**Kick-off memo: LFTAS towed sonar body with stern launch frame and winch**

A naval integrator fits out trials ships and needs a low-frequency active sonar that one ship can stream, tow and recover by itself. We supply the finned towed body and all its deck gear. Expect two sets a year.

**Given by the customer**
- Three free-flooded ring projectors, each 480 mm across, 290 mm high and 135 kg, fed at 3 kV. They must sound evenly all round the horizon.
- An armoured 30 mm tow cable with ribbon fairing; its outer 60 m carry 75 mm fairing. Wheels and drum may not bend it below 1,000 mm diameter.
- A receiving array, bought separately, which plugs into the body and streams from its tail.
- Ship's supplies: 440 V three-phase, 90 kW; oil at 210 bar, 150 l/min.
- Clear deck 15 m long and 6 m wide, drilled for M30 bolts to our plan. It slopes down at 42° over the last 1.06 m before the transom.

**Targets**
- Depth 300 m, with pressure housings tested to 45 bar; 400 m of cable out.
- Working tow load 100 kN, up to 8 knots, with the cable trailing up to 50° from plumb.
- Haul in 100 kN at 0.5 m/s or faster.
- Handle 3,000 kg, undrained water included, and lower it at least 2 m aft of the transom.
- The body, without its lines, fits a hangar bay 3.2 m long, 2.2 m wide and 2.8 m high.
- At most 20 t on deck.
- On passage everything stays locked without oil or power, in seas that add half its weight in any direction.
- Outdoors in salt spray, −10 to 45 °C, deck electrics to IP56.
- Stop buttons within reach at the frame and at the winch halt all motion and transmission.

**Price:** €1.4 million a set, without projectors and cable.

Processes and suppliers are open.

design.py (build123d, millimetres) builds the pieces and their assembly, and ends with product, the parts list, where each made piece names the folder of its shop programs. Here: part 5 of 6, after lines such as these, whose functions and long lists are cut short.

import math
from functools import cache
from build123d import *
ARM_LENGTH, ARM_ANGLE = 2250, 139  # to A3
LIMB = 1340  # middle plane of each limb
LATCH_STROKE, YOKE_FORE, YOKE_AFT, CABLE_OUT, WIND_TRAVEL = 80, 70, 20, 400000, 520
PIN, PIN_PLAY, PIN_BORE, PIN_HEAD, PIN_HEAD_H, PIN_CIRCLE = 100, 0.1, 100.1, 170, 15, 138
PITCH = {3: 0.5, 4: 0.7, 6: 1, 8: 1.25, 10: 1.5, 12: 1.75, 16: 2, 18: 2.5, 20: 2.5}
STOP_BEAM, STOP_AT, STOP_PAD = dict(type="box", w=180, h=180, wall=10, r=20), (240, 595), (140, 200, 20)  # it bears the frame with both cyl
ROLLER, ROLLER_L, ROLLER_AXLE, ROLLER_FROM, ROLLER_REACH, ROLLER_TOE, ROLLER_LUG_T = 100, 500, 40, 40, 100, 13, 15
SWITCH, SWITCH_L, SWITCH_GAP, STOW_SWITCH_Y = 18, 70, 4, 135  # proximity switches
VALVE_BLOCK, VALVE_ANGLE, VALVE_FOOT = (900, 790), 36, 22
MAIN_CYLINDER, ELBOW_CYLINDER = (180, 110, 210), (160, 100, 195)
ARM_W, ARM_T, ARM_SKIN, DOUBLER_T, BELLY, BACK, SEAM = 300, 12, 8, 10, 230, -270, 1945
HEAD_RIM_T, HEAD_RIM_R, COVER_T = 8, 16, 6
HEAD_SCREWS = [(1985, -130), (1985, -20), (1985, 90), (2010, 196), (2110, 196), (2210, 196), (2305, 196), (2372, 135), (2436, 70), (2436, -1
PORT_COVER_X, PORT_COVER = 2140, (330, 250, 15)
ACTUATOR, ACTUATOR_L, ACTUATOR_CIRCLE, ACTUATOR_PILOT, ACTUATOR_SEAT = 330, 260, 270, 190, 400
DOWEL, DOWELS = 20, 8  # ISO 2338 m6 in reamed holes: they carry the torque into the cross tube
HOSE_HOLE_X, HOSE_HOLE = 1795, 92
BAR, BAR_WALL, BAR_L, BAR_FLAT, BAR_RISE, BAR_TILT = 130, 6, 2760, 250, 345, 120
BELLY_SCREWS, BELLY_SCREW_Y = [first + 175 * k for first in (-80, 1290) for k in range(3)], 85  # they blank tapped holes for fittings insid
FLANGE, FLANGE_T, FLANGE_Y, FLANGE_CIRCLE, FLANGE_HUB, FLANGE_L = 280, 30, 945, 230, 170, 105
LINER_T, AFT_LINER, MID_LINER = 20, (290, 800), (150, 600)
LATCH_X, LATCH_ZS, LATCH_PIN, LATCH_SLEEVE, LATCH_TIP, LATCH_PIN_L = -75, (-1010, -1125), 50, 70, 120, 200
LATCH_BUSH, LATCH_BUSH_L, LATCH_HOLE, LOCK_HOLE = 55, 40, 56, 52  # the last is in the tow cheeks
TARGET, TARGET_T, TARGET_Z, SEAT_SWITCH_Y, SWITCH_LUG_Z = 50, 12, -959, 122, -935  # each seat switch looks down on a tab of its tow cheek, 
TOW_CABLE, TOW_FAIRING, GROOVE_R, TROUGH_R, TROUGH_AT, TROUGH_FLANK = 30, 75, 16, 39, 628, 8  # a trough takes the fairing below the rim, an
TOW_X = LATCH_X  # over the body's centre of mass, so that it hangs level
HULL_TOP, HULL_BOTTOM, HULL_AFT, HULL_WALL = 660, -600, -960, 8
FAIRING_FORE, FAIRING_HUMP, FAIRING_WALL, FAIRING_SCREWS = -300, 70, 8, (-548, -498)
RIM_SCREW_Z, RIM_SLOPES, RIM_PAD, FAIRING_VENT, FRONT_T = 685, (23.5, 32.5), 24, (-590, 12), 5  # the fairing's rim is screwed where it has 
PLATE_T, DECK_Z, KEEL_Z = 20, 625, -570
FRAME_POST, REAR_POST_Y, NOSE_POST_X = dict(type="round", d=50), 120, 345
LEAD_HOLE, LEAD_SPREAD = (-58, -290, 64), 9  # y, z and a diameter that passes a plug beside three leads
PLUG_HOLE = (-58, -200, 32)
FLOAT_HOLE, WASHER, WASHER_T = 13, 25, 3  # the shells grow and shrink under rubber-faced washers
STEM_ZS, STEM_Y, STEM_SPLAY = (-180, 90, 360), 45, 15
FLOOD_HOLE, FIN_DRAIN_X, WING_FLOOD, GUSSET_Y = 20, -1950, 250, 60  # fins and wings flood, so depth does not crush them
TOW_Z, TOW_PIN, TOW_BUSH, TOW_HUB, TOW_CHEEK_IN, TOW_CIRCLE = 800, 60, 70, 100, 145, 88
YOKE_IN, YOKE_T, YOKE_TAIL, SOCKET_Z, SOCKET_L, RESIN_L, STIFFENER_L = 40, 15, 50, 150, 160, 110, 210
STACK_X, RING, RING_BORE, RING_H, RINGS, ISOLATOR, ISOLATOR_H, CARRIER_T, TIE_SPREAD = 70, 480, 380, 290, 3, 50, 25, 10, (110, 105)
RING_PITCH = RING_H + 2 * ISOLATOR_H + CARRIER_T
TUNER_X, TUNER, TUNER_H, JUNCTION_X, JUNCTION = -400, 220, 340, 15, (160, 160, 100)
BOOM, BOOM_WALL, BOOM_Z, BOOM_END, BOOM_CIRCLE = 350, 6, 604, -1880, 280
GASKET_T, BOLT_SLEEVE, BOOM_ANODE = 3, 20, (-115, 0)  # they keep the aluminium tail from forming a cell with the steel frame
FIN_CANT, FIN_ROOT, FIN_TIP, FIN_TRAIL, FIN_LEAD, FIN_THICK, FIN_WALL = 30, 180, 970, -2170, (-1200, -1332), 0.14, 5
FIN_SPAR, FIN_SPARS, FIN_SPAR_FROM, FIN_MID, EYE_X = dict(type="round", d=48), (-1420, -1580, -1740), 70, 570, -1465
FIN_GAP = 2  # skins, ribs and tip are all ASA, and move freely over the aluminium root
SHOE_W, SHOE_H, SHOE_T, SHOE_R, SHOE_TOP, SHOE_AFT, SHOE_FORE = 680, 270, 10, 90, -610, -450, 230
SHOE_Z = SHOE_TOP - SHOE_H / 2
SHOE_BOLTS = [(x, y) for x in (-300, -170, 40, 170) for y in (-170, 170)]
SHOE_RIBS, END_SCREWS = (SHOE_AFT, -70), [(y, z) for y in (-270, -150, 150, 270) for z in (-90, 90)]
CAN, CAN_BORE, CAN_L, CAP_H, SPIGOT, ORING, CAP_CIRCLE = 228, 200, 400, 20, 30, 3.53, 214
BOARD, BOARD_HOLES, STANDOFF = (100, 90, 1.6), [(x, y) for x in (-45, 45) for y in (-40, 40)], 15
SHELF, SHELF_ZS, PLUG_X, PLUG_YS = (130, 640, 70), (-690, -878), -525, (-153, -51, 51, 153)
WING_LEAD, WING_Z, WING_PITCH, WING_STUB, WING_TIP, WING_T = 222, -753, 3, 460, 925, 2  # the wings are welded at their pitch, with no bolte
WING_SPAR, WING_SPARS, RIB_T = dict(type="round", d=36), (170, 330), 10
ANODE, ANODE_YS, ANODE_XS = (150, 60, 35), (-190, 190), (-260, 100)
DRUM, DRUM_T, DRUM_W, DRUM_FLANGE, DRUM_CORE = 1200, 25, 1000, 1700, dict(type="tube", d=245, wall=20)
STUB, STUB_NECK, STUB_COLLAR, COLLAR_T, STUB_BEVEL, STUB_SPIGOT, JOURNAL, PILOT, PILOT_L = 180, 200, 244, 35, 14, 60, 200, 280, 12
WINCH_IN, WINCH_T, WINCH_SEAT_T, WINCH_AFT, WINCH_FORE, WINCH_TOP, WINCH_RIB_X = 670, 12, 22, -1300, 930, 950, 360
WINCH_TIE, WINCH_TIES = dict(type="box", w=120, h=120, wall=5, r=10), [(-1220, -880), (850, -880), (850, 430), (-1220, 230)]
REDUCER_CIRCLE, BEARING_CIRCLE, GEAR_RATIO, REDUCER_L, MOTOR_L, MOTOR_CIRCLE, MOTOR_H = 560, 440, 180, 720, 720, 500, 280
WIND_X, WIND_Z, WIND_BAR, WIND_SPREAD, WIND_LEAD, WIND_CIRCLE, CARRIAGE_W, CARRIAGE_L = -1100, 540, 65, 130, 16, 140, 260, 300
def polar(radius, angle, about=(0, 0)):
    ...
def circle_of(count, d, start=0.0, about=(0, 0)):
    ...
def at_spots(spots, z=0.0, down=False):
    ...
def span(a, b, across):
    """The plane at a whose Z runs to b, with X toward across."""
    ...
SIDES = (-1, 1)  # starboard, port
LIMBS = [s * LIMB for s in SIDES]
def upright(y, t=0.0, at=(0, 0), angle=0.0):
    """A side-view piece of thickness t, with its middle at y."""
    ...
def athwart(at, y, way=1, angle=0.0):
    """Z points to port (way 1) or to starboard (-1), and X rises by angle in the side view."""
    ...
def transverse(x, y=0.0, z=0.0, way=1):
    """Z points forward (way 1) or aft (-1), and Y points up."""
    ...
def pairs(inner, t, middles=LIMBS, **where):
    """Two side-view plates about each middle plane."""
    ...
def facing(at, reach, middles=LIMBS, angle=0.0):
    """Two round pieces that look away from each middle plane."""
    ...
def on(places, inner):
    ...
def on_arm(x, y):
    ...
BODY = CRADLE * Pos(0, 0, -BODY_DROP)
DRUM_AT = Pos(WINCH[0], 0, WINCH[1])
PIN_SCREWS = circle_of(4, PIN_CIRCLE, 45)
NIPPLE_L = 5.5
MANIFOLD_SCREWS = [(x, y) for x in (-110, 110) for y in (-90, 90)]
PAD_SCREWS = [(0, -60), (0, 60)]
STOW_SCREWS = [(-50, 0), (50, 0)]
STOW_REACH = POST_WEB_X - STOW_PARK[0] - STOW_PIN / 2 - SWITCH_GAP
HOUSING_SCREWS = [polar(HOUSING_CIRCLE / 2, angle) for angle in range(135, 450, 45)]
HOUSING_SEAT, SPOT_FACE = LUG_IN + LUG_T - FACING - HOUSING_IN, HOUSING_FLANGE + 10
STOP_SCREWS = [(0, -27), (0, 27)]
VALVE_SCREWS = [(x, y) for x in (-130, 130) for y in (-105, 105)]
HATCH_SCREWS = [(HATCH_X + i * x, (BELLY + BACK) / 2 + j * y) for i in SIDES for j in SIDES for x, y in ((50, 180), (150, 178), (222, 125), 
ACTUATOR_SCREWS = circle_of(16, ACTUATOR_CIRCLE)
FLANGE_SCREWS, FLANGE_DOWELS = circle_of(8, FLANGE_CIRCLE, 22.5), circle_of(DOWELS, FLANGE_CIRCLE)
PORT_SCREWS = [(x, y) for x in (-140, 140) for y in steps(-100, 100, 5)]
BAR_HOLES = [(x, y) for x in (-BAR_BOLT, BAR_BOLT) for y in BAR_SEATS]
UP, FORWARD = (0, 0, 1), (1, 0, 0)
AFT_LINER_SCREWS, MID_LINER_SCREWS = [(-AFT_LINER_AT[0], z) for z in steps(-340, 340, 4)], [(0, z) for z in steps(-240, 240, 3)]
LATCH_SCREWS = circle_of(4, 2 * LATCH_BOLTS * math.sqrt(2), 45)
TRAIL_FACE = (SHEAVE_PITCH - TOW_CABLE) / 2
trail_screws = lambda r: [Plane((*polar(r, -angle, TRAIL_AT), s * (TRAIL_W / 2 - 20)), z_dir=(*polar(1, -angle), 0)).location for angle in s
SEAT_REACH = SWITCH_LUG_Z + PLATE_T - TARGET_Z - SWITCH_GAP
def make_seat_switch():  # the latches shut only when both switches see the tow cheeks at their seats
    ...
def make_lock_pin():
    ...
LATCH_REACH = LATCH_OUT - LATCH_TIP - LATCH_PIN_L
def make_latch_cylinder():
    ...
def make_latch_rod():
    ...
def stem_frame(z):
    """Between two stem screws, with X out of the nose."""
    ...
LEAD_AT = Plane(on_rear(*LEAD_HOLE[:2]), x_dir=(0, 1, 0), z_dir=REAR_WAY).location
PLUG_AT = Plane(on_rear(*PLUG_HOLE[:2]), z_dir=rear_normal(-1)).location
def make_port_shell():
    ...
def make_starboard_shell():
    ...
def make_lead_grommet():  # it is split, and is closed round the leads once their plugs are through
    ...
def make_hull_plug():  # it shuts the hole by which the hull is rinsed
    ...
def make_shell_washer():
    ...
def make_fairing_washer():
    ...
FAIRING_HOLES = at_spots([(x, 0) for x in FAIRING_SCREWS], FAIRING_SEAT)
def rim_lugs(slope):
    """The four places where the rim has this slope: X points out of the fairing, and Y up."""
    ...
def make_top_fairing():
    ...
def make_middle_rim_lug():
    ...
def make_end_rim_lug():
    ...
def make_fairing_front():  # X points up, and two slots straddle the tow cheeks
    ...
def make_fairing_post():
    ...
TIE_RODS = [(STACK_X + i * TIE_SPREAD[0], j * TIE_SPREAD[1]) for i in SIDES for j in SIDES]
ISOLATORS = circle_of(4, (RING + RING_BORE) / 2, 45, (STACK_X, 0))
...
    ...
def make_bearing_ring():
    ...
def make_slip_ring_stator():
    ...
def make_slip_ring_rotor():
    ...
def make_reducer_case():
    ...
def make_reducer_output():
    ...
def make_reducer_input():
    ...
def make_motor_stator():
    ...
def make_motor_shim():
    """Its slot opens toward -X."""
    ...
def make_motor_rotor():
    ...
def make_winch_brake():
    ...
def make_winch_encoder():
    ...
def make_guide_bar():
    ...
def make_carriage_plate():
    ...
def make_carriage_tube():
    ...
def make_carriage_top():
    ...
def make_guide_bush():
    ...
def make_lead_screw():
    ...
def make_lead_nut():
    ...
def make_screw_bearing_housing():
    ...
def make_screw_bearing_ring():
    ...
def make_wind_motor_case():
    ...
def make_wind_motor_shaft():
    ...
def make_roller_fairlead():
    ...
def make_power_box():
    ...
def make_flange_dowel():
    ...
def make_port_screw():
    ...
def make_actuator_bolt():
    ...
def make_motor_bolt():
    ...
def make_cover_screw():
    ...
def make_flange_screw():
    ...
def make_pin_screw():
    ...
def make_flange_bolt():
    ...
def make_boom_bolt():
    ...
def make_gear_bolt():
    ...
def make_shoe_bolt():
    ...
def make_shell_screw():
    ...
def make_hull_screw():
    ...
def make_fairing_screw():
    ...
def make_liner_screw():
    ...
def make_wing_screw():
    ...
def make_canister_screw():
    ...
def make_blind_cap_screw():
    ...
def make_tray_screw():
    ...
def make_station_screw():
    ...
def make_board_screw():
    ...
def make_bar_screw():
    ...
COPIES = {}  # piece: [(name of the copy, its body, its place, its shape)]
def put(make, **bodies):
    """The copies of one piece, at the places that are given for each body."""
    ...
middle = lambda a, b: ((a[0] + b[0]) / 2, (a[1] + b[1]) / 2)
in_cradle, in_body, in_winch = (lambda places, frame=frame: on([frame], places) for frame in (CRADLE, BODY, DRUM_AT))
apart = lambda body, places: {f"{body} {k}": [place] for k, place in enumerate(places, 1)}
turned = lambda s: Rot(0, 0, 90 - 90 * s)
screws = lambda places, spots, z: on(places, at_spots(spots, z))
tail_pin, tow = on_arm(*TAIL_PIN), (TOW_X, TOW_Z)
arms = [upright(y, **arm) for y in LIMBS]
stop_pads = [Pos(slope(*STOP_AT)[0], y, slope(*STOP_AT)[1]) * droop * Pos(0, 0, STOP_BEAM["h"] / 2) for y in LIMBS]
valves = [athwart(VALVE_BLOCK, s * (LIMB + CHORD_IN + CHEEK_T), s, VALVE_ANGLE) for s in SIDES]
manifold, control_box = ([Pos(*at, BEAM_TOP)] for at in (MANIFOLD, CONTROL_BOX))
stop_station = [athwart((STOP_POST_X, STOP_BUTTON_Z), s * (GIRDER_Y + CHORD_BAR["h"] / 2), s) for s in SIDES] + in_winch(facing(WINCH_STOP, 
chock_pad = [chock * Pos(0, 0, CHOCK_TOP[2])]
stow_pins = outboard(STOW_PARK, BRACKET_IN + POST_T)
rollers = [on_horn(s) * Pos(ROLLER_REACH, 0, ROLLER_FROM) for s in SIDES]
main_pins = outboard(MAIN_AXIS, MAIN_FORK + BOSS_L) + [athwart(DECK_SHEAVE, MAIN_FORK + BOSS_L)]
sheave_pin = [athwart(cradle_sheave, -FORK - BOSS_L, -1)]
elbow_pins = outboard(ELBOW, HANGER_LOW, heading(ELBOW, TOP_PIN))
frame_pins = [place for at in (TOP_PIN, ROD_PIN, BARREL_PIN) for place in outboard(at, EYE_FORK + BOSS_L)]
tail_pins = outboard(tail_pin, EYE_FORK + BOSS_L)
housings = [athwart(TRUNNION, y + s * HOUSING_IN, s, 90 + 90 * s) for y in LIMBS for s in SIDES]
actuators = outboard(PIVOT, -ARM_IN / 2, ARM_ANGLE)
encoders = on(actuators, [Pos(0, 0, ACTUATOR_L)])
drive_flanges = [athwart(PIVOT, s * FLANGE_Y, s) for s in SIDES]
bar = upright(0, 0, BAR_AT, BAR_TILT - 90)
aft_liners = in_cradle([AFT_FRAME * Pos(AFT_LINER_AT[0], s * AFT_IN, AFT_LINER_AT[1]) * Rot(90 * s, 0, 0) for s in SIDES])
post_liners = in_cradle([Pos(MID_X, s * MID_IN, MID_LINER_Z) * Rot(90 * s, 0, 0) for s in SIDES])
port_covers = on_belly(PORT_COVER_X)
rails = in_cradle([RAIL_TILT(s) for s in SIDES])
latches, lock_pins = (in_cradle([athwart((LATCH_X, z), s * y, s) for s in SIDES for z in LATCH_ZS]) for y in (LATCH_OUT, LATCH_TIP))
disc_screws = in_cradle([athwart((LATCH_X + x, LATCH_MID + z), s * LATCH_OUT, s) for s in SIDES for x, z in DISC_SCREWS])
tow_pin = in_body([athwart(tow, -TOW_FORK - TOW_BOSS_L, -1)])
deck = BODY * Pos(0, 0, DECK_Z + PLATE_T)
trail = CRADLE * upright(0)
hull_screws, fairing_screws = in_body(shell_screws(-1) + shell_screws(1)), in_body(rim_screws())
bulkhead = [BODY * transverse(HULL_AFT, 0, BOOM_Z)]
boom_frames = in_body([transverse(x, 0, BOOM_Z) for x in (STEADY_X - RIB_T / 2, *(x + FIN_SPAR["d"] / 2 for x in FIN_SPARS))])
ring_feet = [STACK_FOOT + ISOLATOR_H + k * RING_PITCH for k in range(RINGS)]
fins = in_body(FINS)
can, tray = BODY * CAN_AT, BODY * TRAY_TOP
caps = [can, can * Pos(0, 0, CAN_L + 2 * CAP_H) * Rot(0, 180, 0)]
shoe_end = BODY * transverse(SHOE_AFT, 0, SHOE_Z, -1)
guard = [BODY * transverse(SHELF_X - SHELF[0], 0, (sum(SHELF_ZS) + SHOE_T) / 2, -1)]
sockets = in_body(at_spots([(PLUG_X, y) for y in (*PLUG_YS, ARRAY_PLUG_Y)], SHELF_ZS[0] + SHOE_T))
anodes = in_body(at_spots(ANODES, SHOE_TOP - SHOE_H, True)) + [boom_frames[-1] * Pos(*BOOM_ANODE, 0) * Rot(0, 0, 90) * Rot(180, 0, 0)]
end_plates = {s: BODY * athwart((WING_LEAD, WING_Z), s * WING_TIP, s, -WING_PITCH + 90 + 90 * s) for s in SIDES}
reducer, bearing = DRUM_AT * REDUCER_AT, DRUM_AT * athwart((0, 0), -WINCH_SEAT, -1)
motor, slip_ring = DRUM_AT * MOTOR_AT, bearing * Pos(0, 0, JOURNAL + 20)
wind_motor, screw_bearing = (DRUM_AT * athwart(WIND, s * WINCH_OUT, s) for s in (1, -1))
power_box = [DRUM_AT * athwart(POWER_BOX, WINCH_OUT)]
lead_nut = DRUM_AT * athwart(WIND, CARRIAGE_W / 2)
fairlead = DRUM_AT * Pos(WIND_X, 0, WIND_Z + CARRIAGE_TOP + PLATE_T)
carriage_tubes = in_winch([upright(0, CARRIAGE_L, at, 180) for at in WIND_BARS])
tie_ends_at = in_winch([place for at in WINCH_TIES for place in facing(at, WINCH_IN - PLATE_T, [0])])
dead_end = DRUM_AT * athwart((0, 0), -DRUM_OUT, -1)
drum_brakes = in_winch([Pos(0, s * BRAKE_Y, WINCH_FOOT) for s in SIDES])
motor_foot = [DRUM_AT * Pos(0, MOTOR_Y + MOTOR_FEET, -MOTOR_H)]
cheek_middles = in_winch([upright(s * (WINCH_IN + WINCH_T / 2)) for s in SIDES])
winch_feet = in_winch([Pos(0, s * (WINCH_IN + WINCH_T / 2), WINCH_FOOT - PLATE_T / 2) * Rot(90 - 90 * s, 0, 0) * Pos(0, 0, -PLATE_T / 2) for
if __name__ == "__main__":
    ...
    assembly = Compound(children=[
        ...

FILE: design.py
        *put(make_seat_switch, cradle=in_cradle(at_spots([(LATCH_X, s * SEAT_SWITCH_Y) for s in SIDES], SWITCH_LUG_Z + PLATE_T))),  # Seat switch
        *put(make_latch_cylinder, cradle=latches),  # Latch cylinder
        *put(make_latch_rod, **apart("latch", latches)),  # Latch rod
        *put(make_lock_pin, **apart("latch", lock_pins)),  # Lock pin
        *put(make_yoke_hub, yoke=[BODY * upright(0, TOW_HUB_L, tow)]),  # Yoke hub
        *put(make_tow_bush, yoke=in_body(facing(tow, TOW_HUB_L / 2, [0]))),  # Tow bush
        *put(make_yoke_plate, yoke=in_body(pairs(YOKE_IN, YOKE_T, [0], at=tow))),  # Yoke plate
        *put(make_armour_socket, yoke=[BODY * Pos(TOW_X, 0, TOW_Z + SOCKET_Z)]),  # Armour socket
        *put(make_socket_resin, yoke=[BODY * Pos(TOW_X, 0, TOW_Z + SOCKET_Z)]),  # Socket resin
        *put(make_bend_stiffener, yoke=[BODY * Pos(TOW_X, 0, TOW_Z + SOCKET_Z + SOCKET_L - 40)]),  # Bend stiffener
        *put(make_starboard_shell, hull=[BODY]),  # Starboard shell
        *put(make_port_shell, hull=[BODY]),  # Port shell
        *put(make_lead_grommet, hull=[BODY * LEAD_AT]),  # Lead grommet
        *put(make_hull_plug, hull=[BODY * PLUG_AT]),  # Hull plug
        *put(make_shell_washer, hull=hull_screws),  # Shell washer
        *put(make_top_fairing, hull=[BODY]),  # Top fairing
        *put(make_fairing_washer, hull=fairing_screws),  # Fairing washer
        *put(make_middle_rim_lug, hull=in_body(on(rim_lugs(RIM_SLOPES[0]), [Pos(0, 0, -PLATE_T / 2)]))),  # Middle rim lug
        *put(make_end_rim_lug, hull=in_body(on(rim_lugs(RIM_SLOPES[1]), [Pos(0, 0, -PLATE_T / 2)]))),  # End rim lug
        *put(make_fairing_front, hull=[BODY * Plane((FAIRING_FORE + 1, 0, 0), x_dir=UP, z_dir=FORWARD).location]),  # Fairing front
        *put(make_fairing_post, hull=[deck * Pos(x, 0, 0) for x in FAIRING_SCREWS]),  # Fairing post
        *put(make_keel_plate, hull=[BODY * Pos(0, 0, KEEL_Z)]),  # Keel plate
        *put(make_ballast_plate, hull=[BODY * Pos(0, 0, z) for z in range(SHOE_TOP, KEEL_Z, PLATE_T)]),  # Ballast plate
        *put(make_top_deck, hull=[BODY * Pos(0, 0, DECK_Z)]),  # Top deck
        *put(make_starboard_rear_post, hull=[BODY * span(*rear_post_ends(-1), UP).location]),  # Starboard rear post
        *put(make_port_rear_post, hull=[BODY * span(*rear_post_ends(1), UP).location]),  # Port rear post
        *put(make_nose_post, hull=[BODY * Pos(NOSE_POST_X, 0, STACK_FOOT)]),  # Nose post
        *put(make_stem_lug, hull=in_body([stem_frame(z) * Pos(0, 0, -PLATE_T / 2) for z in STEM_ZS])),  # Stem lug
        *put(make_tail_bulkhead, hull=bulkhead),  # Tail bulkhead
        *put(make_tail_gusset, hull=in_body(pairs(GUSSET_Y, RIB_T, [0], at=(0, DECK_Z)))),  # Tail gusset
        *put(make_tow_cheek, hull=in_body(pairs(TOW_CHEEK_IN, PLATE_T, [0], at=tow))),  # Tow cheek
        *put(make_seat_target, hull=in_cradle(at_spots([(TOW_X, s * (TOW_CHEEK_IN - TARGET / 2)) for s in SIDES], TARGET_Z - TARGET_T))),  # Seat target
        *put(make_tow_boss, hull=in_body(facing(tow, TOW_FORK, [0]))),  # Tow boss
        *put(make_tow_stop, hull=in_body([upright(0, 2 * TOW_CHEEK_IN, at) for at in TOW_STOPS])),  # Tow stop
        *put(make_tow_pin, hull=tow_pin),  # Tow pin
        *put(make_ring_projector, hull=[BODY * Pos(STACK_X, 0, z) for z in ring_feet]),  # Ring projector
        *put(make_ring_isolator, hull=in_body([place for foot in ring_feet for z in (foot - ISOLATOR_H, foot + RING_H) for place in at_spots(ISOLATORS, z)])),  # Ring isolator
        *put(make_ring_carrier, hull=[BODY * Pos(STACK_X, 0, z + RING_H + ISOLATOR_H) for z in ring_feet]),  # Ring carrier
        *put(make_tie_rod, hull=in_body(at_spots(TIE_RODS, KEEL_Z + TIE_ROD_L))),  # Tie rod
        *put(make_lock_nut, hull=in_body(at_spots(TIE_RODS, STACK_FOOT + RINGS * RING_PITCH) + at_spots(TIE_RODS, DECK_Z + PLATE_T)), base=on(motor_foot, at_spots(MOTOR_BOLTS, -MOTOR_SHIM[2] - STOOL_T, True))),  # Lock nut
        *put(make_tuning_unit, hull=[BODY * Pos(TUNER_X, 0, DECK_Z)]),  # Tuning unit
        *put(make_junction_box, hull=[BODY * Pos(JUNCTION_X, 0, DECK_Z)]),  # Junction box
        *put(make_hydrophone, hull=[BODY * Pos(HYDROPHONE_X, 0, DECK_Z)]),  # Hydrophone
        *put(make_boom_gasket, hull=[BODY * transverse(HULL_AFT, 0, BOOM_Z, -1)]),  # Boom gasket
        *put(make_bolt_sleeve, hull=screws(bulkhead, circle_of(8, BOOM_CIRCLE), BULKHEAD_T)),  # Bolt sleeve
        *put(make_boom, hull=[BODY * BOOM_AT]),  # Boom
        *put(make_boom_flange, hull=[BODY * transverse(HULL_AFT - GASKET_T, 0, BOOM_Z, -1)]),  # Boom flange
        *put(make_boom_frame, hull=boom_frames),  # Boom frame
        *put(make_tail_eye, hull=[BODY * upright(0, 12, (EYE_X, BOOM_Z - BOOM / 2))]),  # Tail eye
        *put(make_fin_spar, hull=on(fins, [spanwise(FIN_SPAR_FROM, x) for x in FIN_SPARS])),  # Fin spar
        *put(make_fin_root, hull=on(fins, [spanwise(FIN_ROOT - PLATE_T)])),  # Fin root
        *put(make_fin_root_rib, hull=on(fins, [spanwise(FIN_ROOT + FIN_GAP)])),  # Fin root rib
        *put(make_fin_rib, hull=on(fins, [spanwise(FIN_MID)])),  # Fin rib
        *put(make_fin_tip, hull=on(fins, [spanwise(FIN_TIP)])),  # Fin tip
        *put(make_fin_skin_a, hull=fins),  # Fin skin a
        *put(make_fin_skin_b, hull=fins),  # Fin skin b
        *put(make_fin_blend, hull=fins),  # Fin blend
        *put(make_shoe_shell, hull=[BODY * SHOE_AT]),  # Shoe shell
        *put(make_shoe_nose, hull=[BODY * transverse(SHOE_FORE, 0, SHOE_Z)]),  # Shoe nose
        *put(make_shoe_rib, hull=in_body([transverse(x, 0, SHOE_Z) for x in SHOE_RIBS])),  # Shoe rib
        *put(make_shoe_pad, hull=in_body(at_spots([middle(SHOE_BOLTS[k], SHOE_BOLTS[k + 2]) for k in (0, 1, 4, 5)], SHOE_TOP - SHOE_T - PLATE_T))),  # Shoe pad
        *put(make_shoe_end, hull=[shoe_end]),  # Shoe end
        *put(make_plug_shelf, hull=[BODY * Pos(SHELF_X, 0, SHELF_ZS[0])]),  # Plug shelf
        *put(make_guard_shelf, hull=[BODY * Pos(SHELF_X, 0, SHELF_ZS[1])]),  # Guard shelf
        *put(make_guard_plate, hull=guard),  # Guard plate
        *put(make_wet_socket, hull=sockets),  # Wet socket
        *put(make_socket_boot, hull=on(sockets, [Pos(0, 0, -SHOE_T) * Rot(180, 0, 0)])),  # Socket boot
        *put(make_wet_plug, hull=on(sockets, [Pos(0, 0, 18)])),  # Wet plug
        *put(make_canister_tube, hull=[can * Pos(0, 0, CAP_H)]),  # Canister tube
        *put(make_penetrator_cap, hull=caps[:1]),  # Penetrator cap
        *put(make_blind_cap, hull=caps[1:]),  # Blind cap
        *put(make_cap_seal, hull=on(caps, [Pos(0, 0, z) for z in GROOVES])),  # Cap seal
        *put(make_penetrator, hull=screws([shoe_end], PENETRATORS, 0)),  # Penetrator
        *put(make_depth_sensor, hull=[shoe_end]),  # Depth sensor
        *put(make_board_tray, hull=[BODY * TRAY_AT]),  # Board tray
        *put(make_board_standoff, hull=screws([tray], TRAY_TAPS[:4], 0)),  # Board standoff
        *put(make_sensor_board, hull=[tray * Pos(BOARD_X, 0, STANDOFF)]),  # Sensor board
        *put(make_attitude_sensor, hull=[tray * Pos(COMPASS_X, 0, 0)]),  # Attitude sensor
        *put(make_leak_probe, hull=[tray * Pos(PROBE_X, 0, 0)]),  # Leak probe
        *put(make_anode, hull=anodes),  # Anode
        *put(make_wing_spar, hull=in_body([athwart(at, s * SPAR_FROM, s) for s in SIDES for at in SPAR_AT])),  # Wing spar
        *put(make_stub_skin, hull=in_body([upright(s * (SHOE_W / 2 + WING_STUB) / 2, **WING_AT) for s in SIDES])),  # Stub skin
        *put(make_wing_skin, hull=in_body([upright(s * (WING_STUB + WING_TIP) / 2, **WING_AT) for s in SIDES])),  # Wing skin
        *put(make_wing_rib, hull=in_body([upright(s * y, RIB_T, **WING_AT) for s in SIDES for y in (WING_STUB - RIB_T / 2, WING_STUB + RIB_T / 2, WING_TIP - RIB_T / 2)])),  # Wing rib
        *put(make_starboard_end_plate, hull=[end_plates[-1]]),  # Starboard end plate
        *put(make_port_end_plate, hull=[end_plates[1]]),  # Port end plate
        *put(make_winch_foot, base=winch_feet[:1]),  # Winch foot
        *put(make_drive_foot, base=winch_feet[1:]),  # Drive foot
        *put(make_winch_cheek, base=in_winch(pairs(WINCH_IN, WINCH_T, [0]))),  # Winch cheek
        *put(make_winch_rib, base=in_winch([transverse(x * WINCH_RIB_X - s * WINCH_T / 2, s * WINCH_OUT, 0, s) for s in SIDES for x in SIDES])),  # Winch rib
        *put(make_reducer_seat, base=[reducer * Pos(0, 0, -WINCH_SEAT_T)]),  # Reducer seat
        *put(make_bearing_seat, base=[bearing * Pos(0, 0, -WINCH_SEAT_T)]),  # Bearing seat
        *put(make_winch_tie, base=in_winch([upright(0, 2 * (WINCH_IN - PLATE_T), at) for at in WINCH_TIES])),  # Winch tie
        *put(make_tie_end, base=tie_ends_at),  # Tie end
        *put(make_winch_hood, base=[DRUM_AT * upright(0)]),  # Winch hood
        *put(make_winch_screen, base=[DRUM_AT * transverse(WINCH_AFT, 0, 0, -1)]),  # Winch screen
        *put(make_motor_stool, base=[DRUM_AT * upright(MOTOR_Y + MOTOR_FEET, 0, (0, WINCH_FOOT))]),  # Motor stool
        *put(make_motor_shim, base=on(motor_foot, [Pos(x, y, -MOTOR_SHIM[2]) * turned(math.copysign(1, x)) for x, y in MOTOR_BOLTS])),  # Motor shim
        *put(make_brake_bracket, base=drum_brakes),  # Brake bracket
        *put(make_drum_brake, **apart("calliper", drum_brakes)),  # Drum brake
        *put(make_power_box, base=power_box),  # Power box
        *put(make_drum_barrel, drum=[DRUM_AT * upright(0, DRUM_W)]),  # Drum barrel
        *put(make_drum_flange, drum=in_winch(pairs(DRUM_W / 2, PLATE_T, [0]))),  # Drum flange
        *put(make_drum_core, drum=[DRUM_AT * upright(0, 2 * DRUM_OUT)]),  # Drum core
        *put(make_drum_stub, drum=in_winch(facing((0, 0), STUB_FROM, [0]))),  # Drum stub
        *put(make_cable_coil, drum=[DRUM_AT * upright(0, DRUM_W - 2)]),  # Cable coil
        *put(make_cable_clamp, drum=on([dead_end], CLAMPS)),  # Cable clamp
        *put(make_bearing_housing, base=[bearing]),  # Bearing housing
        *put(make_bearing_ring, drum=[bearing]),  # Bearing ring
        *put(make_slip_ring_stator, base=[slip_ring]),  # Slip ring stator
        *put(make_slip_ring_rotor, drum=[slip_ring]),  # Slip ring rotor
        *put(make_reducer_case, base=[reducer]),  # Reducer case
        *put(make_reducer_output, drum=[reducer]),  # Reducer output
        *put(make_reducer_input, rotor=[reducer]),  # Reducer input
        *put(make_motor_stator, base=[motor]),  # Motor stator
        *put(make_motor_rotor, rotor=[motor]),  # Motor rotor
        *put(make_winch_brake, base=[motor]),  # Winch brake
        *put(make_winch_encoder, base=[motor]),  # Winch encoder
        *put(make_guide_bar, base=in_winch([upright(0, 2 * WINCH_IN, at) for at in WIND_BARS])),  # Guide bar
        *put(make_carriage_plate, carriage=in_winch(pairs(CARRIAGE_W / 2 - PLATE_T, PLATE_T, [0], at=WIND))),  # Carriage plate
        *put(make_carriage_tube, carriage=carriage_tubes),  # Carriage tube
        *put(make_carriage_top, carriage=[fairlead * Pos(0, 0, -PLATE_T)]),  # Carriage top
        *put(make_guide_bush, carriage=in_winch([place for at in WIND_BARS for place in facing(at, CARRIAGE_L / 2 - 42, [0])])),  # Guide bush
        *put(make_lead_nut, carriage=[lead_nut]),  # Lead nut
        *put(make_roller_fairlead, carriage=[fairlead]),  # Roller fairlead
        *put(make_lead_screw, wind_screw=[DRUM_AT * athwart(WIND, 0)]),  # Lead screw
        *put(make_screw_bearing_housing, base=[screw_bearing]),  # Screw bearing housing
        *put(make_screw_bearing_ring, wind_screw=[screw_bearing]),  # Screw bearing ring
        *put(make_wind_motor_case, base=[wind_motor]),  # Wind motor case
        *put(make_wind_motor_shaft, wind_screw=[wind_motor]),  # Wind motor shaft
        *put(make_cover_screw, arms=[athwart(on_arm(*at), s * (LIMB + ARM_W / 2 + COVER_T), s) for s in SIDES for at in HEAD_SCREWS + HATCH_SCREWS] + [place * Pos(x, BELLY, -s * BELLY_SCREW_Y) * Rot(-90, 0, 0) for s, place in zip(SIDES, arms) for x in BELLY_SCREWS]),  # Cover screw
        *put(make_port_screw, arms=screws(port_covers, PORT_SCREWS, PORT_COVER[2])),  # Port screw
        *put(make_flange_screw, cradle=disc_screws + screws(latches, LATCH_SCREWS, 15), hull=screws(tow_pin, TOW_SCREWS, 10) + on(anodes, [Pos(0, 0, ANODE[2] - 15)]), carriage=screws([lead_nut], circle_of(4, 98, 45), 10)),  # Flange screw

        *put(make_pin_screw, base=screws(main_pins, PIN_SCREWS, PIN_HEAD_H) + screws(stow_pins, STOW_SCREWS, PIN_HEAD_H) + screws(manifold + control_box, MANIFOLD_SCREWS, 20) + screws(power_box, POWER_SCREWS, 20) + screws([slip_ring], SLIP_SCREWS, 15), frame=screws(elbow_pins + frame_pins, PIN_SCREWS, PIN_HEAD_H) + screws(valves, VALVE_SCREWS, VALVE_FOOT), arms=screws(tail_pins, PIN_SCREWS, PIN_HEAD_H), cradle=screws(sheave_pin, PIN_SCREWS, PIN_HEAD_H), hull=screws([deck * Pos(x, 0, 0) for x in (JUNCTION_X, TUNER_X)], UNIT_SCREWS, 0) + screws([shoe_end], END_SCREWS, SHOE_T)),  # Pin screw
        *put(make_bar_screw, arms=[bar * Pos(x, BAR_WALL, s * (BAR_L / 2 - y)) * Rot(-90, 0, 0) for s in SIDES for x, y in BAR_HOLES], base=screws([wind_motor, screw_bearing], WIND_BOLTS, 15), carriage=screws([fairlead], FAIRLEAD_SCREWS, 15)),  # Bar screw
        *put(make_flange_bolt, cradle=screws(drive_flanges, FLANGE_SCREWS, FLANGE_T), drum=screws(on([dead_end], CLAMPS), CLAMP_BOLTS, CLAMP_H)),  # Flange bolt
        *put(make_flange_dowel, cradle=screws(drive_flanges, FLANGE_DOWELS, -FLANGE_T)),  # Flange dowel
        *put(make_boom_bolt, hull=screws(bulkhead, circle_of(8, BOOM_CIRCLE), BULKHEAD_T + GASKET_T), base=screws([motor], circle_of(8, MOTOR_CIRCLE, 22.5), 20) + screws(tie_ends_at, TIE_BOLTS, PLATE_T + WINCH_T) + screws(housings, HOUSING_SCREWS, HOUSING_SEAT + PLATE_T) + on(rollers, [Pos(0, 0, -1 - ROLLER_LUG_T) * Rot(180, 0, 0), Pos(0, 0, ROLLER_L + 1 + ROLLER_LUG_T)])),  # Boom bolt
        *put(make_actuator_bolt, arms=on(actuators, at_spots(ACTUATOR_SCREWS, -ARM_T - PLATE_T, True))),  # Actuator bolt
        *put(make_motor_bolt, base=screws(motor_foot, MOTOR_BOLTS, 30)),  # Motor bolt
        *put(make_gear_bolt, base=screws([reducer], REDUCER_BOLTS, 30) + screws([bearing], BEARING_BOLTS, 30) + screws(drum_brakes, BRAKE_BOLTS, 30) + in_winch([place for at in WIND_BARS for place in facing(at, WINCH_OUT, [0])])),  # Gear bolt
        *put(make_shoe_bolt, hull=in_body(at_spots(SHOE_BOLTS, STACK_FOOT))),  # Shoe bolt
        *put(make_shell_screw, hull=in_body(FAIRING_HOLES) + on(fins, [spanwise(FIN_TIP + RIB_T, x) for x in FIN_SPARS])),  # Shell screw
        *put(make_hull_screw, hull=on(hull_screws, [Pos(0, 0, WASHER_T)])),  # Hull screw
        *put(make_fairing_screw, hull=on(fairing_screws, [Pos(0, 0, WASHER_T)])),  # Fairing screw
        *put(make_liner_screw, base=screws(stop_pads, PAD_SCREWS, STOP_PAD[2]), frame=screws(chock_pad, PAD_SCREWS, STOP_PAD[2]), cradle=screws(aft_liners, AFT_LINER_SCREWS, LINER_T) + screws(post_liners, MID_LINER_SCREWS, LINER_T) + on([trail], trail_screws(TRAIL_FACE))),  # Liner screw
        *put(make_wing_screw, hull=[end_plates[s] * Pos(s * back, 0, RIB_T) for s in SIDES for back in WING_SPARS]),  # Wing screw
        *put(make_canister_screw, hull=screws([shoe_end], CAP_SCREWS, SHOE_T)),  # Canister screw
        *put(make_blind_cap_screw, hull=on(caps[1:], at_spots(CAP_SCREWS, 0, True))),  # Blind cap screw
        *put(make_tray_screw, arms=screws(encoders, circle_of(3, 90), 6), hull=screws([can], TRAY_SCREWS, CAP_H + SPIGOT + TRAY_T) + screws(guard, GUARD_SCREWS, GUARD_T), base=screws(on(cheek_middles, HOOD_SCREWS + SCREEN_SCREWS), [(0, 0)], SHEET_T)),  # Tray screw
        *put(make_station_screw, base=screws(stop_station, STOP_SCREWS, 3)),  # Station screw
        *put(make_board_screw, hull=screws([tray], TRAY_TAPS[:4], STANDOFF + BOARD[2]) + screws([tray], TRAY_TAPS[4:], 4)),  # Board screw
    ])

    # ---- What each piece is made of
    S355, STAINLESS, ALUMINIUM = "structural steel S355", "stainless steel 316", "aluminium 6061-T6"
    GREY, PALE, GREEN, BLACK = "#9fb0bd paint", "#ecebe4 paint", "#5fe04a paint", "#16181c paint"
    listed = lambda names: names.split(", ")
    between = lambda first, last: list(COPIES)[list(COPIES).index(first):list(COPIES).index(last) + 1]
    made = {}
    for material, finish, names in [
        (S355, GREY, between("Girder foot", "Upper bar") + between("Winch foot", "Carriage top")),
        (STAINLESS, "stainless steel", between("Drive flange", "Wing rib") + ["Guide bar", "Thrust shim"]),
        (S355, BLACK, listed("Sheave cheek, Sheave spoke, Sheave tread")),
        (S355, PALE, listed("Upper bar, Cross tube, Tube flange")),
        ("alloy steel 42CrMo4", "chrome", listed("Main pin, Elbow pin, Cylinder pin, Stow pin")),
        (STAINLESS, PALE, listed("Starboard tie, Port tie, Guide bridge, Steady side, Steady top, Steady belly, Steady leg, Steady end")),
        (STAINLESS, GREEN, ["Wing skin"]),
        (STAINLESS, "#77797a paint", listed("Starboard end plate, Port end plate")),
        (ALUMINIUM, GREEN, listed("Boom, Boom flange, Tail eye, Fin spar, Fin root")),
        (ALUMINIUM, BLACK, ["Boom frame"]),
        ("aluminium 5052-H32", "aluminium", ["Board tray"]),
        ("titanium grade 2", "titanium", listed("Canister tube, Penetrator cap, Blind cap")),
        ("phosphor bronze", "bronze", ["Bush"]),
        ("acetal (POM)", "white plastic", ["Tow bush"]),
        ("acetal (POM)", "black plastic", listed("Stop pad, Aft liner, Post liner, Trail liner, Boom gasket")),
        ("rubber EPDM", "black rubber", ["Steady pad"]),
        ("ASA", "#eaa80c plastic", listed("Starboard shell, Port shell")),
        ("ASA", "#efe3c0 plastic", ["Top fairing"]),
        ("ASA", "#5fe04a plastic", listed("Fin skin a, Fin skin b, Fin root rib, Fin rib, Fin tip")),
        ("FR4", "green plastic", ["Sensor board"]),
    ]:
        made |= {name: {"folder": name.lower().replace(" ", "_"), "material": material, "finish": finish} for name in names}
    made["Boom"]["inside"] = BLACK

    def threads(d, spots, z, length, male=False, pitch=None):
        return [{"male": male, "d": d, "pitch": pitch or PITCH[d], "from": [x, y, z], "to": [x, y, z + length]} for x, y in spots]

    def unit(sold_as, finish, material="steel", **parts):
        """A bought unit: the kilograms of each of its pieces, and their threads."""
        parts = {name.replace("_", " ").capitalize(): part if isinstance(part, tuple) else (part,) for name, part in parts.items()}
        return {name: {"bought": sold_as, "finish": finish, "material": material, "grams": round(1000 * kg), "threads": sum(taps, [])} for name, (kg, *taps) in parts.items()}

    MIDDLE = [(0, 0)]
    cylinder = "hydraulic cylinder {}/{}, 210 bar, with greased spherical eye bearings, counterbalance valves and absolute position transducer".format
    bought = {
        **unit("trunnion " + cylinder(*MAIN_CYLINDER), GREY, main_barrel=290, main_rod=150),
        **unit("eye-end " + cylinder(*ELBOW_CYLINDER), "stainless steel", elbow_barrel=125, elbow_rod=90),
        **unit("hydraulic vane rotary actuator, 30 kNm at 210 bar, splined shaft, with a valve block for holding, floating and the latches", GREY, actuator_case=(122, threads(20, ACTUATOR_SCREWS, 0, 40), threads(6, circle_of(3, 90), ACTUATOR_L, -16)), actuator_shaft=48),
        **unit(f"hydraulic cylinder 50/25 x {LATCH_STROKE}, spring to extend, with two end switches", "stainless steel", STAINLESS, latch_cylinder=5.2, latch_rod=(1, threads(16, MIDDLE, -LATCH_REACH, -24, True))),
        **unit("sealed absolute magnetic encoder, 14 bit, 24 V", "black plastic", "aluminium", cradle_encoder=0.5),
        **unit("grease nipple DIN 71412 A M10 x 1", "stainless steel", STAINLESS, grease_nipple=(0.01, threads(10, MIDDLE, 0, -NIPPLE_L, True, 1))),
        **unit("three-way pipe clamp DIN 3015 on a weld plate", GREY, pipe_clamp=0.3),
        **unit(f"rubber grommet for a {HOSE_HOLE} mm hole", "black rubber", "rubber EPDM", hose_grommet=0.03),
        **unit(f"split rubber grommet for a {LEAD_HOLE[2]} mm hole and four 12 mm cables", "black rubber", "rubber EPDM", lead_grommet=0.07),
        **unit(f"sealing washer 8.4 x {WASHER}, EPDM on a black stainless backing", "black rubber", "rubber EPDM", shell_washer=0.006),
        **unit(f"sealing washer 8.4 x {WASHER}, pale EPDM on a bare stainless backing", "#efe3c0 plastic", "rubber EPDM", fairing_washer=0.006),
        **unit(f"blind rubber grommet for a {PLUG_HOLE[2]} mm hole", "#b4b8ba plastic", "rubber EPDM", hull_plug=0.02),
        **unit("elastic polyurethane fairing compound, swept to a fillet and painted", GREEN, "TPU", fin_blend=0.45),
        **unit("flanged insulating sleeve for M16, glass epoxy", "black plastic", "FR4", bolt_sleeve=0.006),
        **unit("casting polyurethane, 95 Shore A, poured into the rim round a sweep", "black rubber", "TPU", sheave_lining=17.7),
        **unit(f"load pin {PIN} mm, 250 kN, 17-4 PH, 24 V, 4 to 20 mA", "stainless steel", load_pin=28),
        **unit("inductive proximity switch M18 x 1, flush, 8 mm range on all metals, 24 V, IP68", "stainless steel", STAINLESS, seat_switch=(0.08, threads(SWITCH, MIDDLE, 0, -SEAT_REACH, True, 1))),
        **unit("inductive safety switch M18 x 1, flush, 8 mm range, two channels, 24 V, IP68", "stainless steel", STAINLESS, stow_switch=(0.08, threads(SWITCH, MIDDLE, 0, -STOW_REACH, True, 1))),
        **unit(f"polyamide cable roller {ROLLER} x {ROLLER_L} on sealed bearings, stainless axle tapped M16", "#d8d6cc plastic", STAINLESS, roller_axle=(4.9, threads(16, MIDDLE, -1, 32), threads(16, MIDDLE, ROLLER_L + 1, -32)), horn_roller=4.4),
        **unit(f"wrapped bronze bush {LATCH_PIN} x {LATCH_BUSH} x {LATCH_BUSH_L} with lip seals", "bronze", "phosphor bronze", latch_bush=0.14),
        **unit(f"pack of slotted stainless machine shims {MOTOR_SHIM[0]} x {MOTOR_SHIM[1]}, 0.05 to 3 mm", "stainless steel", STAINLESS, motor_shim=0.15),
        **unit(f"two-bolt drum clamp for {TOW_CABLE} mm cable", "zinc", cable_clamp=1.6),
        **unit(f"floating disc brake calliper on its bracket, {BRAKE_FLOAT} mm of float each way, spring-applied, released by oil, 60 kN at the pads", GREY, brake_bracket=28, drum_brake=52),
        **unit("proportional valve manifold, 4 sections, 210 bar, 24 V solenoids, with dump valve", GREY, valve_manifold=48),
        **unit("proportional and load-holding valve block, 210 bar, 24 V solenoids", GREY, holding_valve=58),
        **unit("remote I/O box IP66, 24 V 10 A, fused, with dual-channel safety relay", GREY, control_box=7),
        **unit("motor connection box IP66, 440 V 160 A, with isolators, fuses, contactors, earth stud, brake rectifiers and 24 V 10 A supply", GREY, power_box=38),
        **unit("marine stop button in a box, IP66, latching mushroom, 2 NC", "#f2c200 plastic", "PC", stop_station=0.12, stop_button=0.05),
        **unit("free-flooded ring projector, 2 kHz, 3 kV, polyurethane jacket", "black rubber", "ceramic", ring_projector=135),
        **unit(f"rubber isolator pad {ISOLATOR} x {ISOLATOR_H}", "black rubber", "rubber CR", ring_isolator=0.06),
        **unit("oil-filled tuning transformer and inductor, 3 kV, pressure compensated", "stainless steel", STAINLESS, tuning_unit=(58, threads(12, UNIT_SCREWS, 0, -20))),
        **unit("oil-filled subsea junction box with compensator and fibre modem", "stainless steel", STAINLESS, junction_box=(9, threads(12, UNIT_SCREWS, 0, -20))),
        **unit("monitor hydrophone, -211 dB re 1 V/uPa, M12 stud", "black rubber", STAINLESS, hydrophone=(0.3, threads(12, MIDDLE, 0, 16, True))),
        **unit("socketing resin, poured round the splayed armour wires", "#8a7a50 plastic", "epoxy", socket_resin=0.6),
        **unit(f"polyurethane bend stiffener for {TOW_CABLE} mm cable", "black rubber", "TPU", bend_stiffener=0.5),
        **unit("wet-mate bulkhead socket, 4 contacts, 450 bar", "stainless steel", STAINLESS, wet_socket=(0.25, threads(20, MIDDLE, 0, -30, True, 1.5), threads(28, MIDDLE, 45, -31, True, 2))),
        **unit("potted back shell M20 x 1.5 with face seal, 450 bar", "black rubber", "TPU", socket_boot=(0.06, threads(20, MIDDLE, 0, 24, pitch=1.5))),
        **unit("wet-mate plug with locking sleeve, 4 contacts, 450 bar", "black rubber", "acetal (POM)", wet_plug=(0.15, threads(28, MIDDLE, 0, 27, pitch=2))),
        **unit("cable penetrator M16 x 1.5 with face seal, 100 bar", "titanium", "titanium grade 2", penetrator=(0.08, threads(16, MIDDLE, 0, -CAP_H - SPIGOT, True, 1.5))),
        **unit("pressure and temperature sensor, 50 bar, M16 x 1.5 with face seal", "titanium", "titanium grade 2", depth_sensor=(0.12, threads(16, MIDDLE, 0, -CAP_H - SPIGOT, True, 1.5))),
        **unit("heading, pitch and roll sensor, 5 V, I2C", "#c0281e paint", "aluminium", attitude_sensor=0.06),
        **unit("water leak probe on a stem", "black plastic", "PA6", leak_probe=0.006),
        **unit(f"hexagon standoff M3 x {STANDOFF}, male and female", "brass", "brass C360", board_standoff=(0.003, threads(3, MIDDLE, 0, -6, True), threads(3, MIDDLE, STANDOFF, -9))),
        **unit("bolt-on zinc anode", "zinc", "zinc", anode=1.7),
        **unit(f"armoured electro-optical tow cable {TOW_CABLE} mm, 460 m with ribbon fairing, the outer 60 m with {TOW_FAIRING} mm fairing, wound", "black rubber", cable_coil=1450),
        **unit(f"flanged spherical roller bearing unit, {STUB} bore", GREY, bearing_housing=(85, threads(12, SLIP_SCREWS, JOURNAL + 20, -25)), bearing_ring=22),
        **unit("slip ring 3 kV with fibre-optic rotary joint", "stainless steel", STAINLESS, slip_ring_stator=38, slip_ring_rotor=5),
        **unit(f"planetary reducer {GEAR_RATIO}:1, 120 kNm, hollow output with shrink disc", GREY, reducer_case=(460, threads(16, circle_of(8, MOTOR_CIRCLE, 22.5), REDUCER_L, -30)), reducer_output=100, reducer_input=14),
        **unit("marine brake motor IEC 280S, 440 V 75 kW, 1480 rpm, foot and flange, with 700 Nm spring-applied disc brake and encoder", GREY, motor_stator=390, motor_rotor=160, winch_brake=70, winch_encoder=1.5),
        **unit(f"stainless lead screw Tr 50 x {WIND_LEAD} P8, with flanged bronze nut, wipers and grease nipple", "stainless steel", STAINLESS, lead_screw=20.5, lead_nut=3),
        **unit("flanged and sealed screw support bearing, 40 bore", GREY, screw_bearing_housing=3.5, screw_bearing_ring=0.5),
        **unit("three-phase induction gear motor 440 V 1.5 kW, 90 rpm, 150 Nm, with brake and encoder", GREY, wind_motor_case=32, wind_motor_shaft=1.5),
        **unit(f"wrapped bronze bush {WIND_BAR} x {WIND_BAR + 5} x 40 with lip seals", "bronze", "phosphor bronze", guide_bush=0.17),
        **unit(f"four-roller fairlead, 90 mm side rollers {FAIRLEAD_GAP} apart", "stainless steel", STAINLESS, roller_fairlead=36),
        "Cap seal": {"bought": f"ORING 194x{ORING}", "material": "rubber NBR"},
    }
    for name, size in {
        "Cover screw": "ISO4017 M10x16", "Flange screw": "ISO4017 M10x30", "Bar screw": "ISO4017 M12x30", "Pin screw": "ISO4017 M12x35", "Boom bolt": "ISO4017 M16x40",
        "Flange bolt": "ISO4017 M16x60", "Gear bolt": "ISO4017 M20x50", "Shoe bolt": "ISO4017 M20x90", "Shell screw": "ISO10642 M8x25", "Liner screw": "ISO10642 M6x30",
        "Wing screw": "ISO10642 M12x35", "Canister screw": "ISO4762 M6x45", "Blind cap screw": "ISO4762 M6x35", "Tray screw": "ISO4762 M6x12", "Station screw": "ISO4762 M4x10",
        "Board screw": "ISO4762 M3x8", "Tie rod": f"ROD M20x{TIE_ROD_L}", "Lock nut": "ISO7040 M20",
        "Flange dowel": f"ISO2338 {DOWEL}x{2 * FLANGE_T}", "Port screw": "ISO4017 M8x25", "Actuator bolt": "ISO4017 M20x65", "Hull screw": "ISO7380 M8x25",
        "Fairing screw": "ISO7380 M8x25", "Motor bolt": "ISO4017 M20x70",
    }.items():  # screws are A4-80 and set with thread lock, and those through plastic have a nylon patch instead; their sizes alone name them
        bought[name] = {"bought": size, "material": STAINLESS, "finish": "stainless steel"}
    for name in ("Actuator bolt", "Gear bolt", "Motor bolt"):  # but these are class 10.9, drawn to 170 kN: by friction they hold three times the working torque of actuator and reducer
        bought[name] |= {"material": "steel", "finish": "zinc"}
    for name, finish in (("Main rod", "chrome"), ("Elbow rod", "chrome"), ("Stop button", "#c0281e plastic"), ("Hull screw", "blackened steel"), ("Roller axle", "stainless steel")):
        bought[name]["finish"] = finish
    bought["Horn roller"]["material"] = "PA6"

    # ---- Joins
    BOXES = {name: shape.bounding_box(optimal=False) for copies in COPIES.values() for name, _, _, shape in copies}
    meet = lambda a, b: all(p <= q + 0.5 for low, high in ((a, b), (b, a)) for p, q in zip(BOXES[low].min, BOXES[high].max))

    def joined(how, table, measure=True):
        pairs_of = [(a, b) for kind, others in table.items() for other in listed(others) for a in COPIES[kind] for b in COPIES[other] if a[1] == b[1] and meet(a[0], b[0])]
        return [[a[0], b[0], how] for a, b in pairs_of if not measure or a[3].distance_to(b[3]) < 0.3]

    BEAMS = "Starboard beam, Port beam"
    WELDS = {  # fillet welds: MAG on the S355, TIG on the stainless steel and the aluminium, 309L filler between S355 and 316
        "Girder web": "Girder foot, Girder top, Stop beam", "Post box": "Deck beam, Girder web, Beam diaphragm, Pivot post, Post web", "Stop diaphragm": "Stop beam", "Tie diaphragm": "Chord tie", "Hose bracket": "Girder top", "Post web": "Pivot post", "Pedestal beam": "Girder web, Pedestal wall, Tower post, Tower gusset",
        "Pedestal diaphragm": "Pedestal beam, Pedestal wall, Pedestal plate", "Pipe clamp": "Girder top, Hose bracket, Chord cheek, Arm belly, Front brace", "Actuator seat": "Arm inner side, Shaft collar",
        "Pedestal wall": "Girder top, Pedestal side, Pedestal plate", "Pedestal plate": "Pedestal web, Pedestal rib, Trunnion lug", "Pedestal web": "Pedestal rib, Trunnion lug",
        "Tower post": "Tower cap, Tower bar, Tower stub, Tower gusset, Tower knee, Tower stay", "Tower knee": "Tower bar", "Tower stub": "Stub end", "Sheave bracket": "Tower bar, Tower stub, Cable horn", "Cable horn": "Tower stay, Roller lug",
        "Stop post": "Girder top, Stop post cap", "Chock cheek": "Cross beam, Chock top", "Lifting eye": "Head rim", "Sheave tread": "Sheave cheek", "Sheave spoke": "Sheave cheek, Sheave tread, Hub", "Hub": "Mast cheek, Arm doubler, Sheave cheek",
        "Boss": "Pivot post, Sheave bracket, Mast cheek, Chord cheek, Arm inner side, Arm outer side, Sheave leg",
        "Mast cheek": "Mast back, Mast front, Mast cap, Frame pad", "Chord cheek": "Frame pad, Chord tie, Cross beam, Chord bar, Frame gusset", "Frame gusset": "Cross beam",
        "Hanger web": "Hanger flange, Hanger rib", "Hanger rib": "Hanger flange", "Arm bulkhead": "Arm inner side, Arm back, Arm belly", "Bar seat": "Head rim",
        "Arm inner side": "Arm back, Arm belly, Head rim, Arm doubler", "Arm outer side": "Arm back, Arm belly, Head rim, Arm doubler",
        "Cross tube": "Tube flange, Tube saddle", "Tube saddle": "Post cap, Strut cap", "Mid post": f"Post cap, Post foot, Cable keeper, Sheave leg, Latch sleeve, Latch guide, {BEAMS}",
        "Side strut": f"Strut cap, Starboard tie, Port tie, {BEAMS}", "Front brace": f"Strut cap, {BEAMS}", "Corner beam": f"Sheave leg, {BEAMS}",
        "Aft post": f"Guide bridge, Back beam, Starboard tie, Port tie, {BEAMS}", "Steady side": "Back beam, Steady top, Steady belly, Steady leg", "Steady leg": "Steady end", "Hood cheek": f"Hood, {BEAMS}",
        "Beam end": BEAMS, "Lashing pin": BEAMS, "Latch seat": BEAMS, "Guide rail": "Rail rung, Lower stay, Aft rail foot, Fore rail foot", "Aft rail foot": BEAMS, "Fore rail foot": BEAMS, "Upper stay": f"Rail rung, {BEAMS}", "Lower stay": "Rail rung",
        "Latch guide": "Latch sleeve, Latch gusset, Latch fork", "Latch gusset": BEAMS, "Sheave rib": "Sheave leg, Corner beam", "Latch fork": "Switch lug", "Trail plate": "Trail rib, Trail cheek", "Back beam": "Trail rib, Trail cheek", "Stem lug": "Nose post", "Tail gusset": "Top deck, Tail bulkhead",
        "Yoke plate": "Yoke hub, Armour socket", "Keel plate": "Starboard rear post, Port rear post, Nose post", "Top deck": "Starboard rear post, Port rear post, Nose post, Tail bulkhead, Tow cheek, Fairing post, Fairing front, Middle rim lug, End rim lug", "Tow cheek": "Tow boss, Tow stop, Seat target, Fairing front",
        "Boom": "Boom flange, Boom frame, Tail eye, Fin spar, Fin root", "Fin spar": "Boom frame, Fin root", "Shoe shell": "Shoe nose, Shoe rib, Shoe pad, Wing spar, Stub skin",
        "Shoe end": "Plug shelf, Guard shelf", "Wing rib": "Wing spar, Wing skin, Stub skin",
        "Winch cheek": "Winch foot, Drive foot, Winch rib, Reducer seat, Bearing seat", "Winch rib": "Winch foot, Drive foot", "Winch tie": "Tie end", "Motor stool": "Drive foot", "Drum flange": "Drum barrel, Drum core", "Drum core": "Drum stub", "Carriage plate": "Carriage tube, Carriage top",
    }
    PRESSED = {"Flange dowel": "Tube flange", "Bush": "Hub, Trunnion housing", "Tow bush": "Yoke hub", "Guide bush": "Carriage tube", "Latch bush": "Latch sleeve", "Drum stub": "Bearing ring, Reducer output, Slip ring rotor", "Motor rotor": "Reducer input", "Lead screw": "Screw bearing ring, Wind motor shaft"}
    GLUED = {"Sheave lining": "Sheave tread", "Hose grommet": "Arm belly", "Starboard shell": "Lead grommet, Hull plug", "Fin blend": "Boom", "Ring isolator": "Ring projector, Ring carrier", "Steady pad": "Steady end", "Armour socket": "Bend stiffener, Socket resin"}
    fin_joins = [[f"{kind}-{k}", f"{skin}-{k}", "glue"] for kind in ("Fin root rib", "Fin rib", "Fin tip") for skin in ("Fin skin a", "Fin skin b") for k in (1, 2)]  # methacrylate adhesive, which also fills the seam between the skins

    # ---- Order of assembly
    DOWN, AFT, PORT, STARBOARD = (0, 0, -1), (-1, 0, 0), (0, 1, 0), (0, -1, 0)
    tilted = lambda angle: (polar(1, angle)[0], 0, polar(1, angle)[1])
    own = lambda way: lambda place, y: (place * Pos(*way)).position - place.position
    AXIAL, BACKWARD = own(UP), own(DOWN)
    OUTBOARD, INBOARD = (lambda place, y, sign=sign: (0, sign * math.copysign(1, y), 0) for sign in (1, -1))
    from_limb = lambda y: y - min([*LIMBS, 0], key=lambda plane: abs(y - plane))
    AWAY = lambda place, y: (0, math.copysign(1, from_limb(y)), 0)
    waiting, groups = {name for name in BOXES}, []

    def take(kind, body=None, side=0, half=0, at=None, count=None, only=None):
        """The copies of a kind that are not yet in, by body, side of the ship, side of their limb, the kinds that they sit on, or number."""
        found = [(name, place, BOXES[name].center().Y) for k, (name, of, place, _) in enumerate(COPIES[kind], 1) if name in waiting and body in (None, of) and k in (only or [k])]
        hosts = [copy[0] for host in listed(at) for copy in COPIES[host] if copy[0] not in waiting] if at else []
        found = [(name, place, y) for name, place, y in found if side * y >= 0 and half * from_limb(y) >= 0 and (not at or any(meet(name, host) for host in hosts))][:count]
        waiting.difference_update(name for name, _, _ in found)
        return found

    def step(names, way, travel):
        return {"put": names, "from": [round(v, 4) for v in Vector(way).normalized()], "travel": travel} if way else {"put": names}

    def fit(kinds, way=None, travel=300, **which):
        """One step for each kind and direction."""
        moves = {}
        for kind in listed(kinds):
            for name, place, y in take(kind, **which):
                coming = way(place, y) if callable(way) else way
                moves.setdefault((kind, coming and tuple(round(v, 4) for v in coming)), []).append(name)
        return [step(names, coming, travel) for (_, coming), names in moves.items()]

    def singly(kinds, way, travel, **which):
        """One step for each copy."""
        return [{**move, "put": [name]} for move in fit(kinds, way, travel, **which) for name in move["put"]]

    def steered(kind, *moves, **which):
        """Each copy comes by several straight moves (way, travel), counted from its place outward."""
        return [{"put": [name], "path": [[round(v, 2) for v in Vector(way(place, y) if callable(way) else way) * travel] for way, travel in moves]} for name, place, y in take(kind, **which)]

    def in_place(kind, how, **which):
        return [{"put": [name], "in_place": how} for name, _, _ in take(kind, **which)]

    def whole(kinds, way=None, travel=300, **which):
        """The pieces of one bought unit, in one step."""
        return [step([name for kind in listed(kinds) for name, _, _ in take(kind, count=1, **which)], way, travel)]

    def built(name, way, travel, *parts):
        """What is built aside, and the step that brings it in."""
        groups.append({"group": name, "steps": sum(parts, [])})
        return [step([f"@{name}"], way, travel)]

    def sheave(body, way):
        weldment = [fit("Sheave cheek", body=body, side=-1), fit("Sheave tread, Hub, Sheave spoke, Sheave cheek", PORT, 400, body=body)]
        return built(body, way, 1400, *weldment, in_place("Sheave lining", "poured", body=body), fit("Bush, Grease nipple", AXIAL, 100, body=body))

    def girder(s, way):
        return built(f"girder {s}", way, 300, fit("Girder foot", side=s), fit("Girder web, Girder top", UP, 1200, side=s), fit("Hose bracket, Pipe clamp, Stop post, Stop post cap", UP, body="base", side=s))

    def deck_beam():
        boxes = [built(f"post box {s}", (0, s, 0), 300, fit("Post box", side=s), fit("Beam diaphragm", AWAY, side=s)) for s in SIDES]
        return built("deck beam", PORT, 300, fit("Deck beam"), *boxes)

    def stop_beam():
        """The inner diaphragms are welded in first, from the beam's ends."""
        return built("stop beam", PORT, 300, fit("Stop beam"), fit("Stop diaphragm", OUTBOARD, 600, only=[2, 3]), fit("Stop diaphragm", OUTBOARD, 600))

    def limb(s, way):
        which = dict(body="frame", side=s)
        tie = lambda: built(f"chord tie {s}", PORT, 500, fit("Chord tie", **which), fit("Tie diaphragm", AWAY, **which))
        return built(f"limb {s}", way, 300, fit("Mast cheek", half=-1, **which), fit("Mast back, Mast front, Mast cheek, Hub", PORT, 400, **which), fit("Boss", AXIAL, 100, at="Mast cheek", **which),
                     fit("Mast cap", UP, **which), fit("Frame pad", AWAY, **which), fit("Chord cheek", STARBOARD, half=-1, **which), tie(), fit("Chord cheek", PORT, 500, **which),
                     fit("Boss", AXIAL, 100, **which), fit("Chord bar, Pipe clamp", OUTBOARD, **which))

    def hanger(s):
        return built(f"hanger {s}", AFT, 1200, fit("Hanger flange", side=s, half=-1), fit("Hanger web, Hanger rib, Hanger flange", PORT, 500, side=s))

    def outer_arm(s):
        which = dict(body="arms", side=s)
        return built(f"arm {s}", tilted(ARM_ANGLE), 1500, fit("Arm inner side", **which), fit("Arm back, Arm belly, Arm bulkhead, Head rim, Arm outer side", OUTBOARD, 400, **which), fit("Arm doubler, Actuator seat, Shaft collar", AWAY, **which), fit("Pipe clamp", AXIAL, **which),
                     fit("Hub", OUTBOARD, 400, **which), fit("Boss", AXIAL, 100, **which), fit("Bar seat", tilted(BAR_TILT), **which), fit("Lifting eye", tilted(ARM_ANGLE - 90), **which), fit("Bush, Hose grommet", AXIAL, 100, **which), fit("Grease nipple", AXIAL, 400, **which),
                     whole("Actuator case, Actuator shaft", (0, s, 0), 600, side=s), fit("Actuator bolt", AXIAL, **which), fit("Drive flange", INBOARD, side=s),
                     fit("Cradle encoder, Tray screw, Head cover, Arm hatch", OUTBOARD, **which), fit("Cover screw, Port cover, Port screw", AXIAL, 100, **which))

    def rail(s):
        return built(f"rail {s}", DOWN, 300, fit("Guide rail", side=s), fit("Rail rung, Upper stay, Lower stay", tuple(own(UP)(rails[s > 0], 0)), 100, side=s), fit("Aft rail foot, Fore rail foot", BACKWARD, 100, side=s))

    def latch_block(s):
        return built(f"latch block {s}", AFT, 900, fit("Latch guide", side=s), fit("Latch sleeve, Latch gusset", OUTBOARD, side=s), fit("Latch fork, Switch lug", INBOARD, side=s))
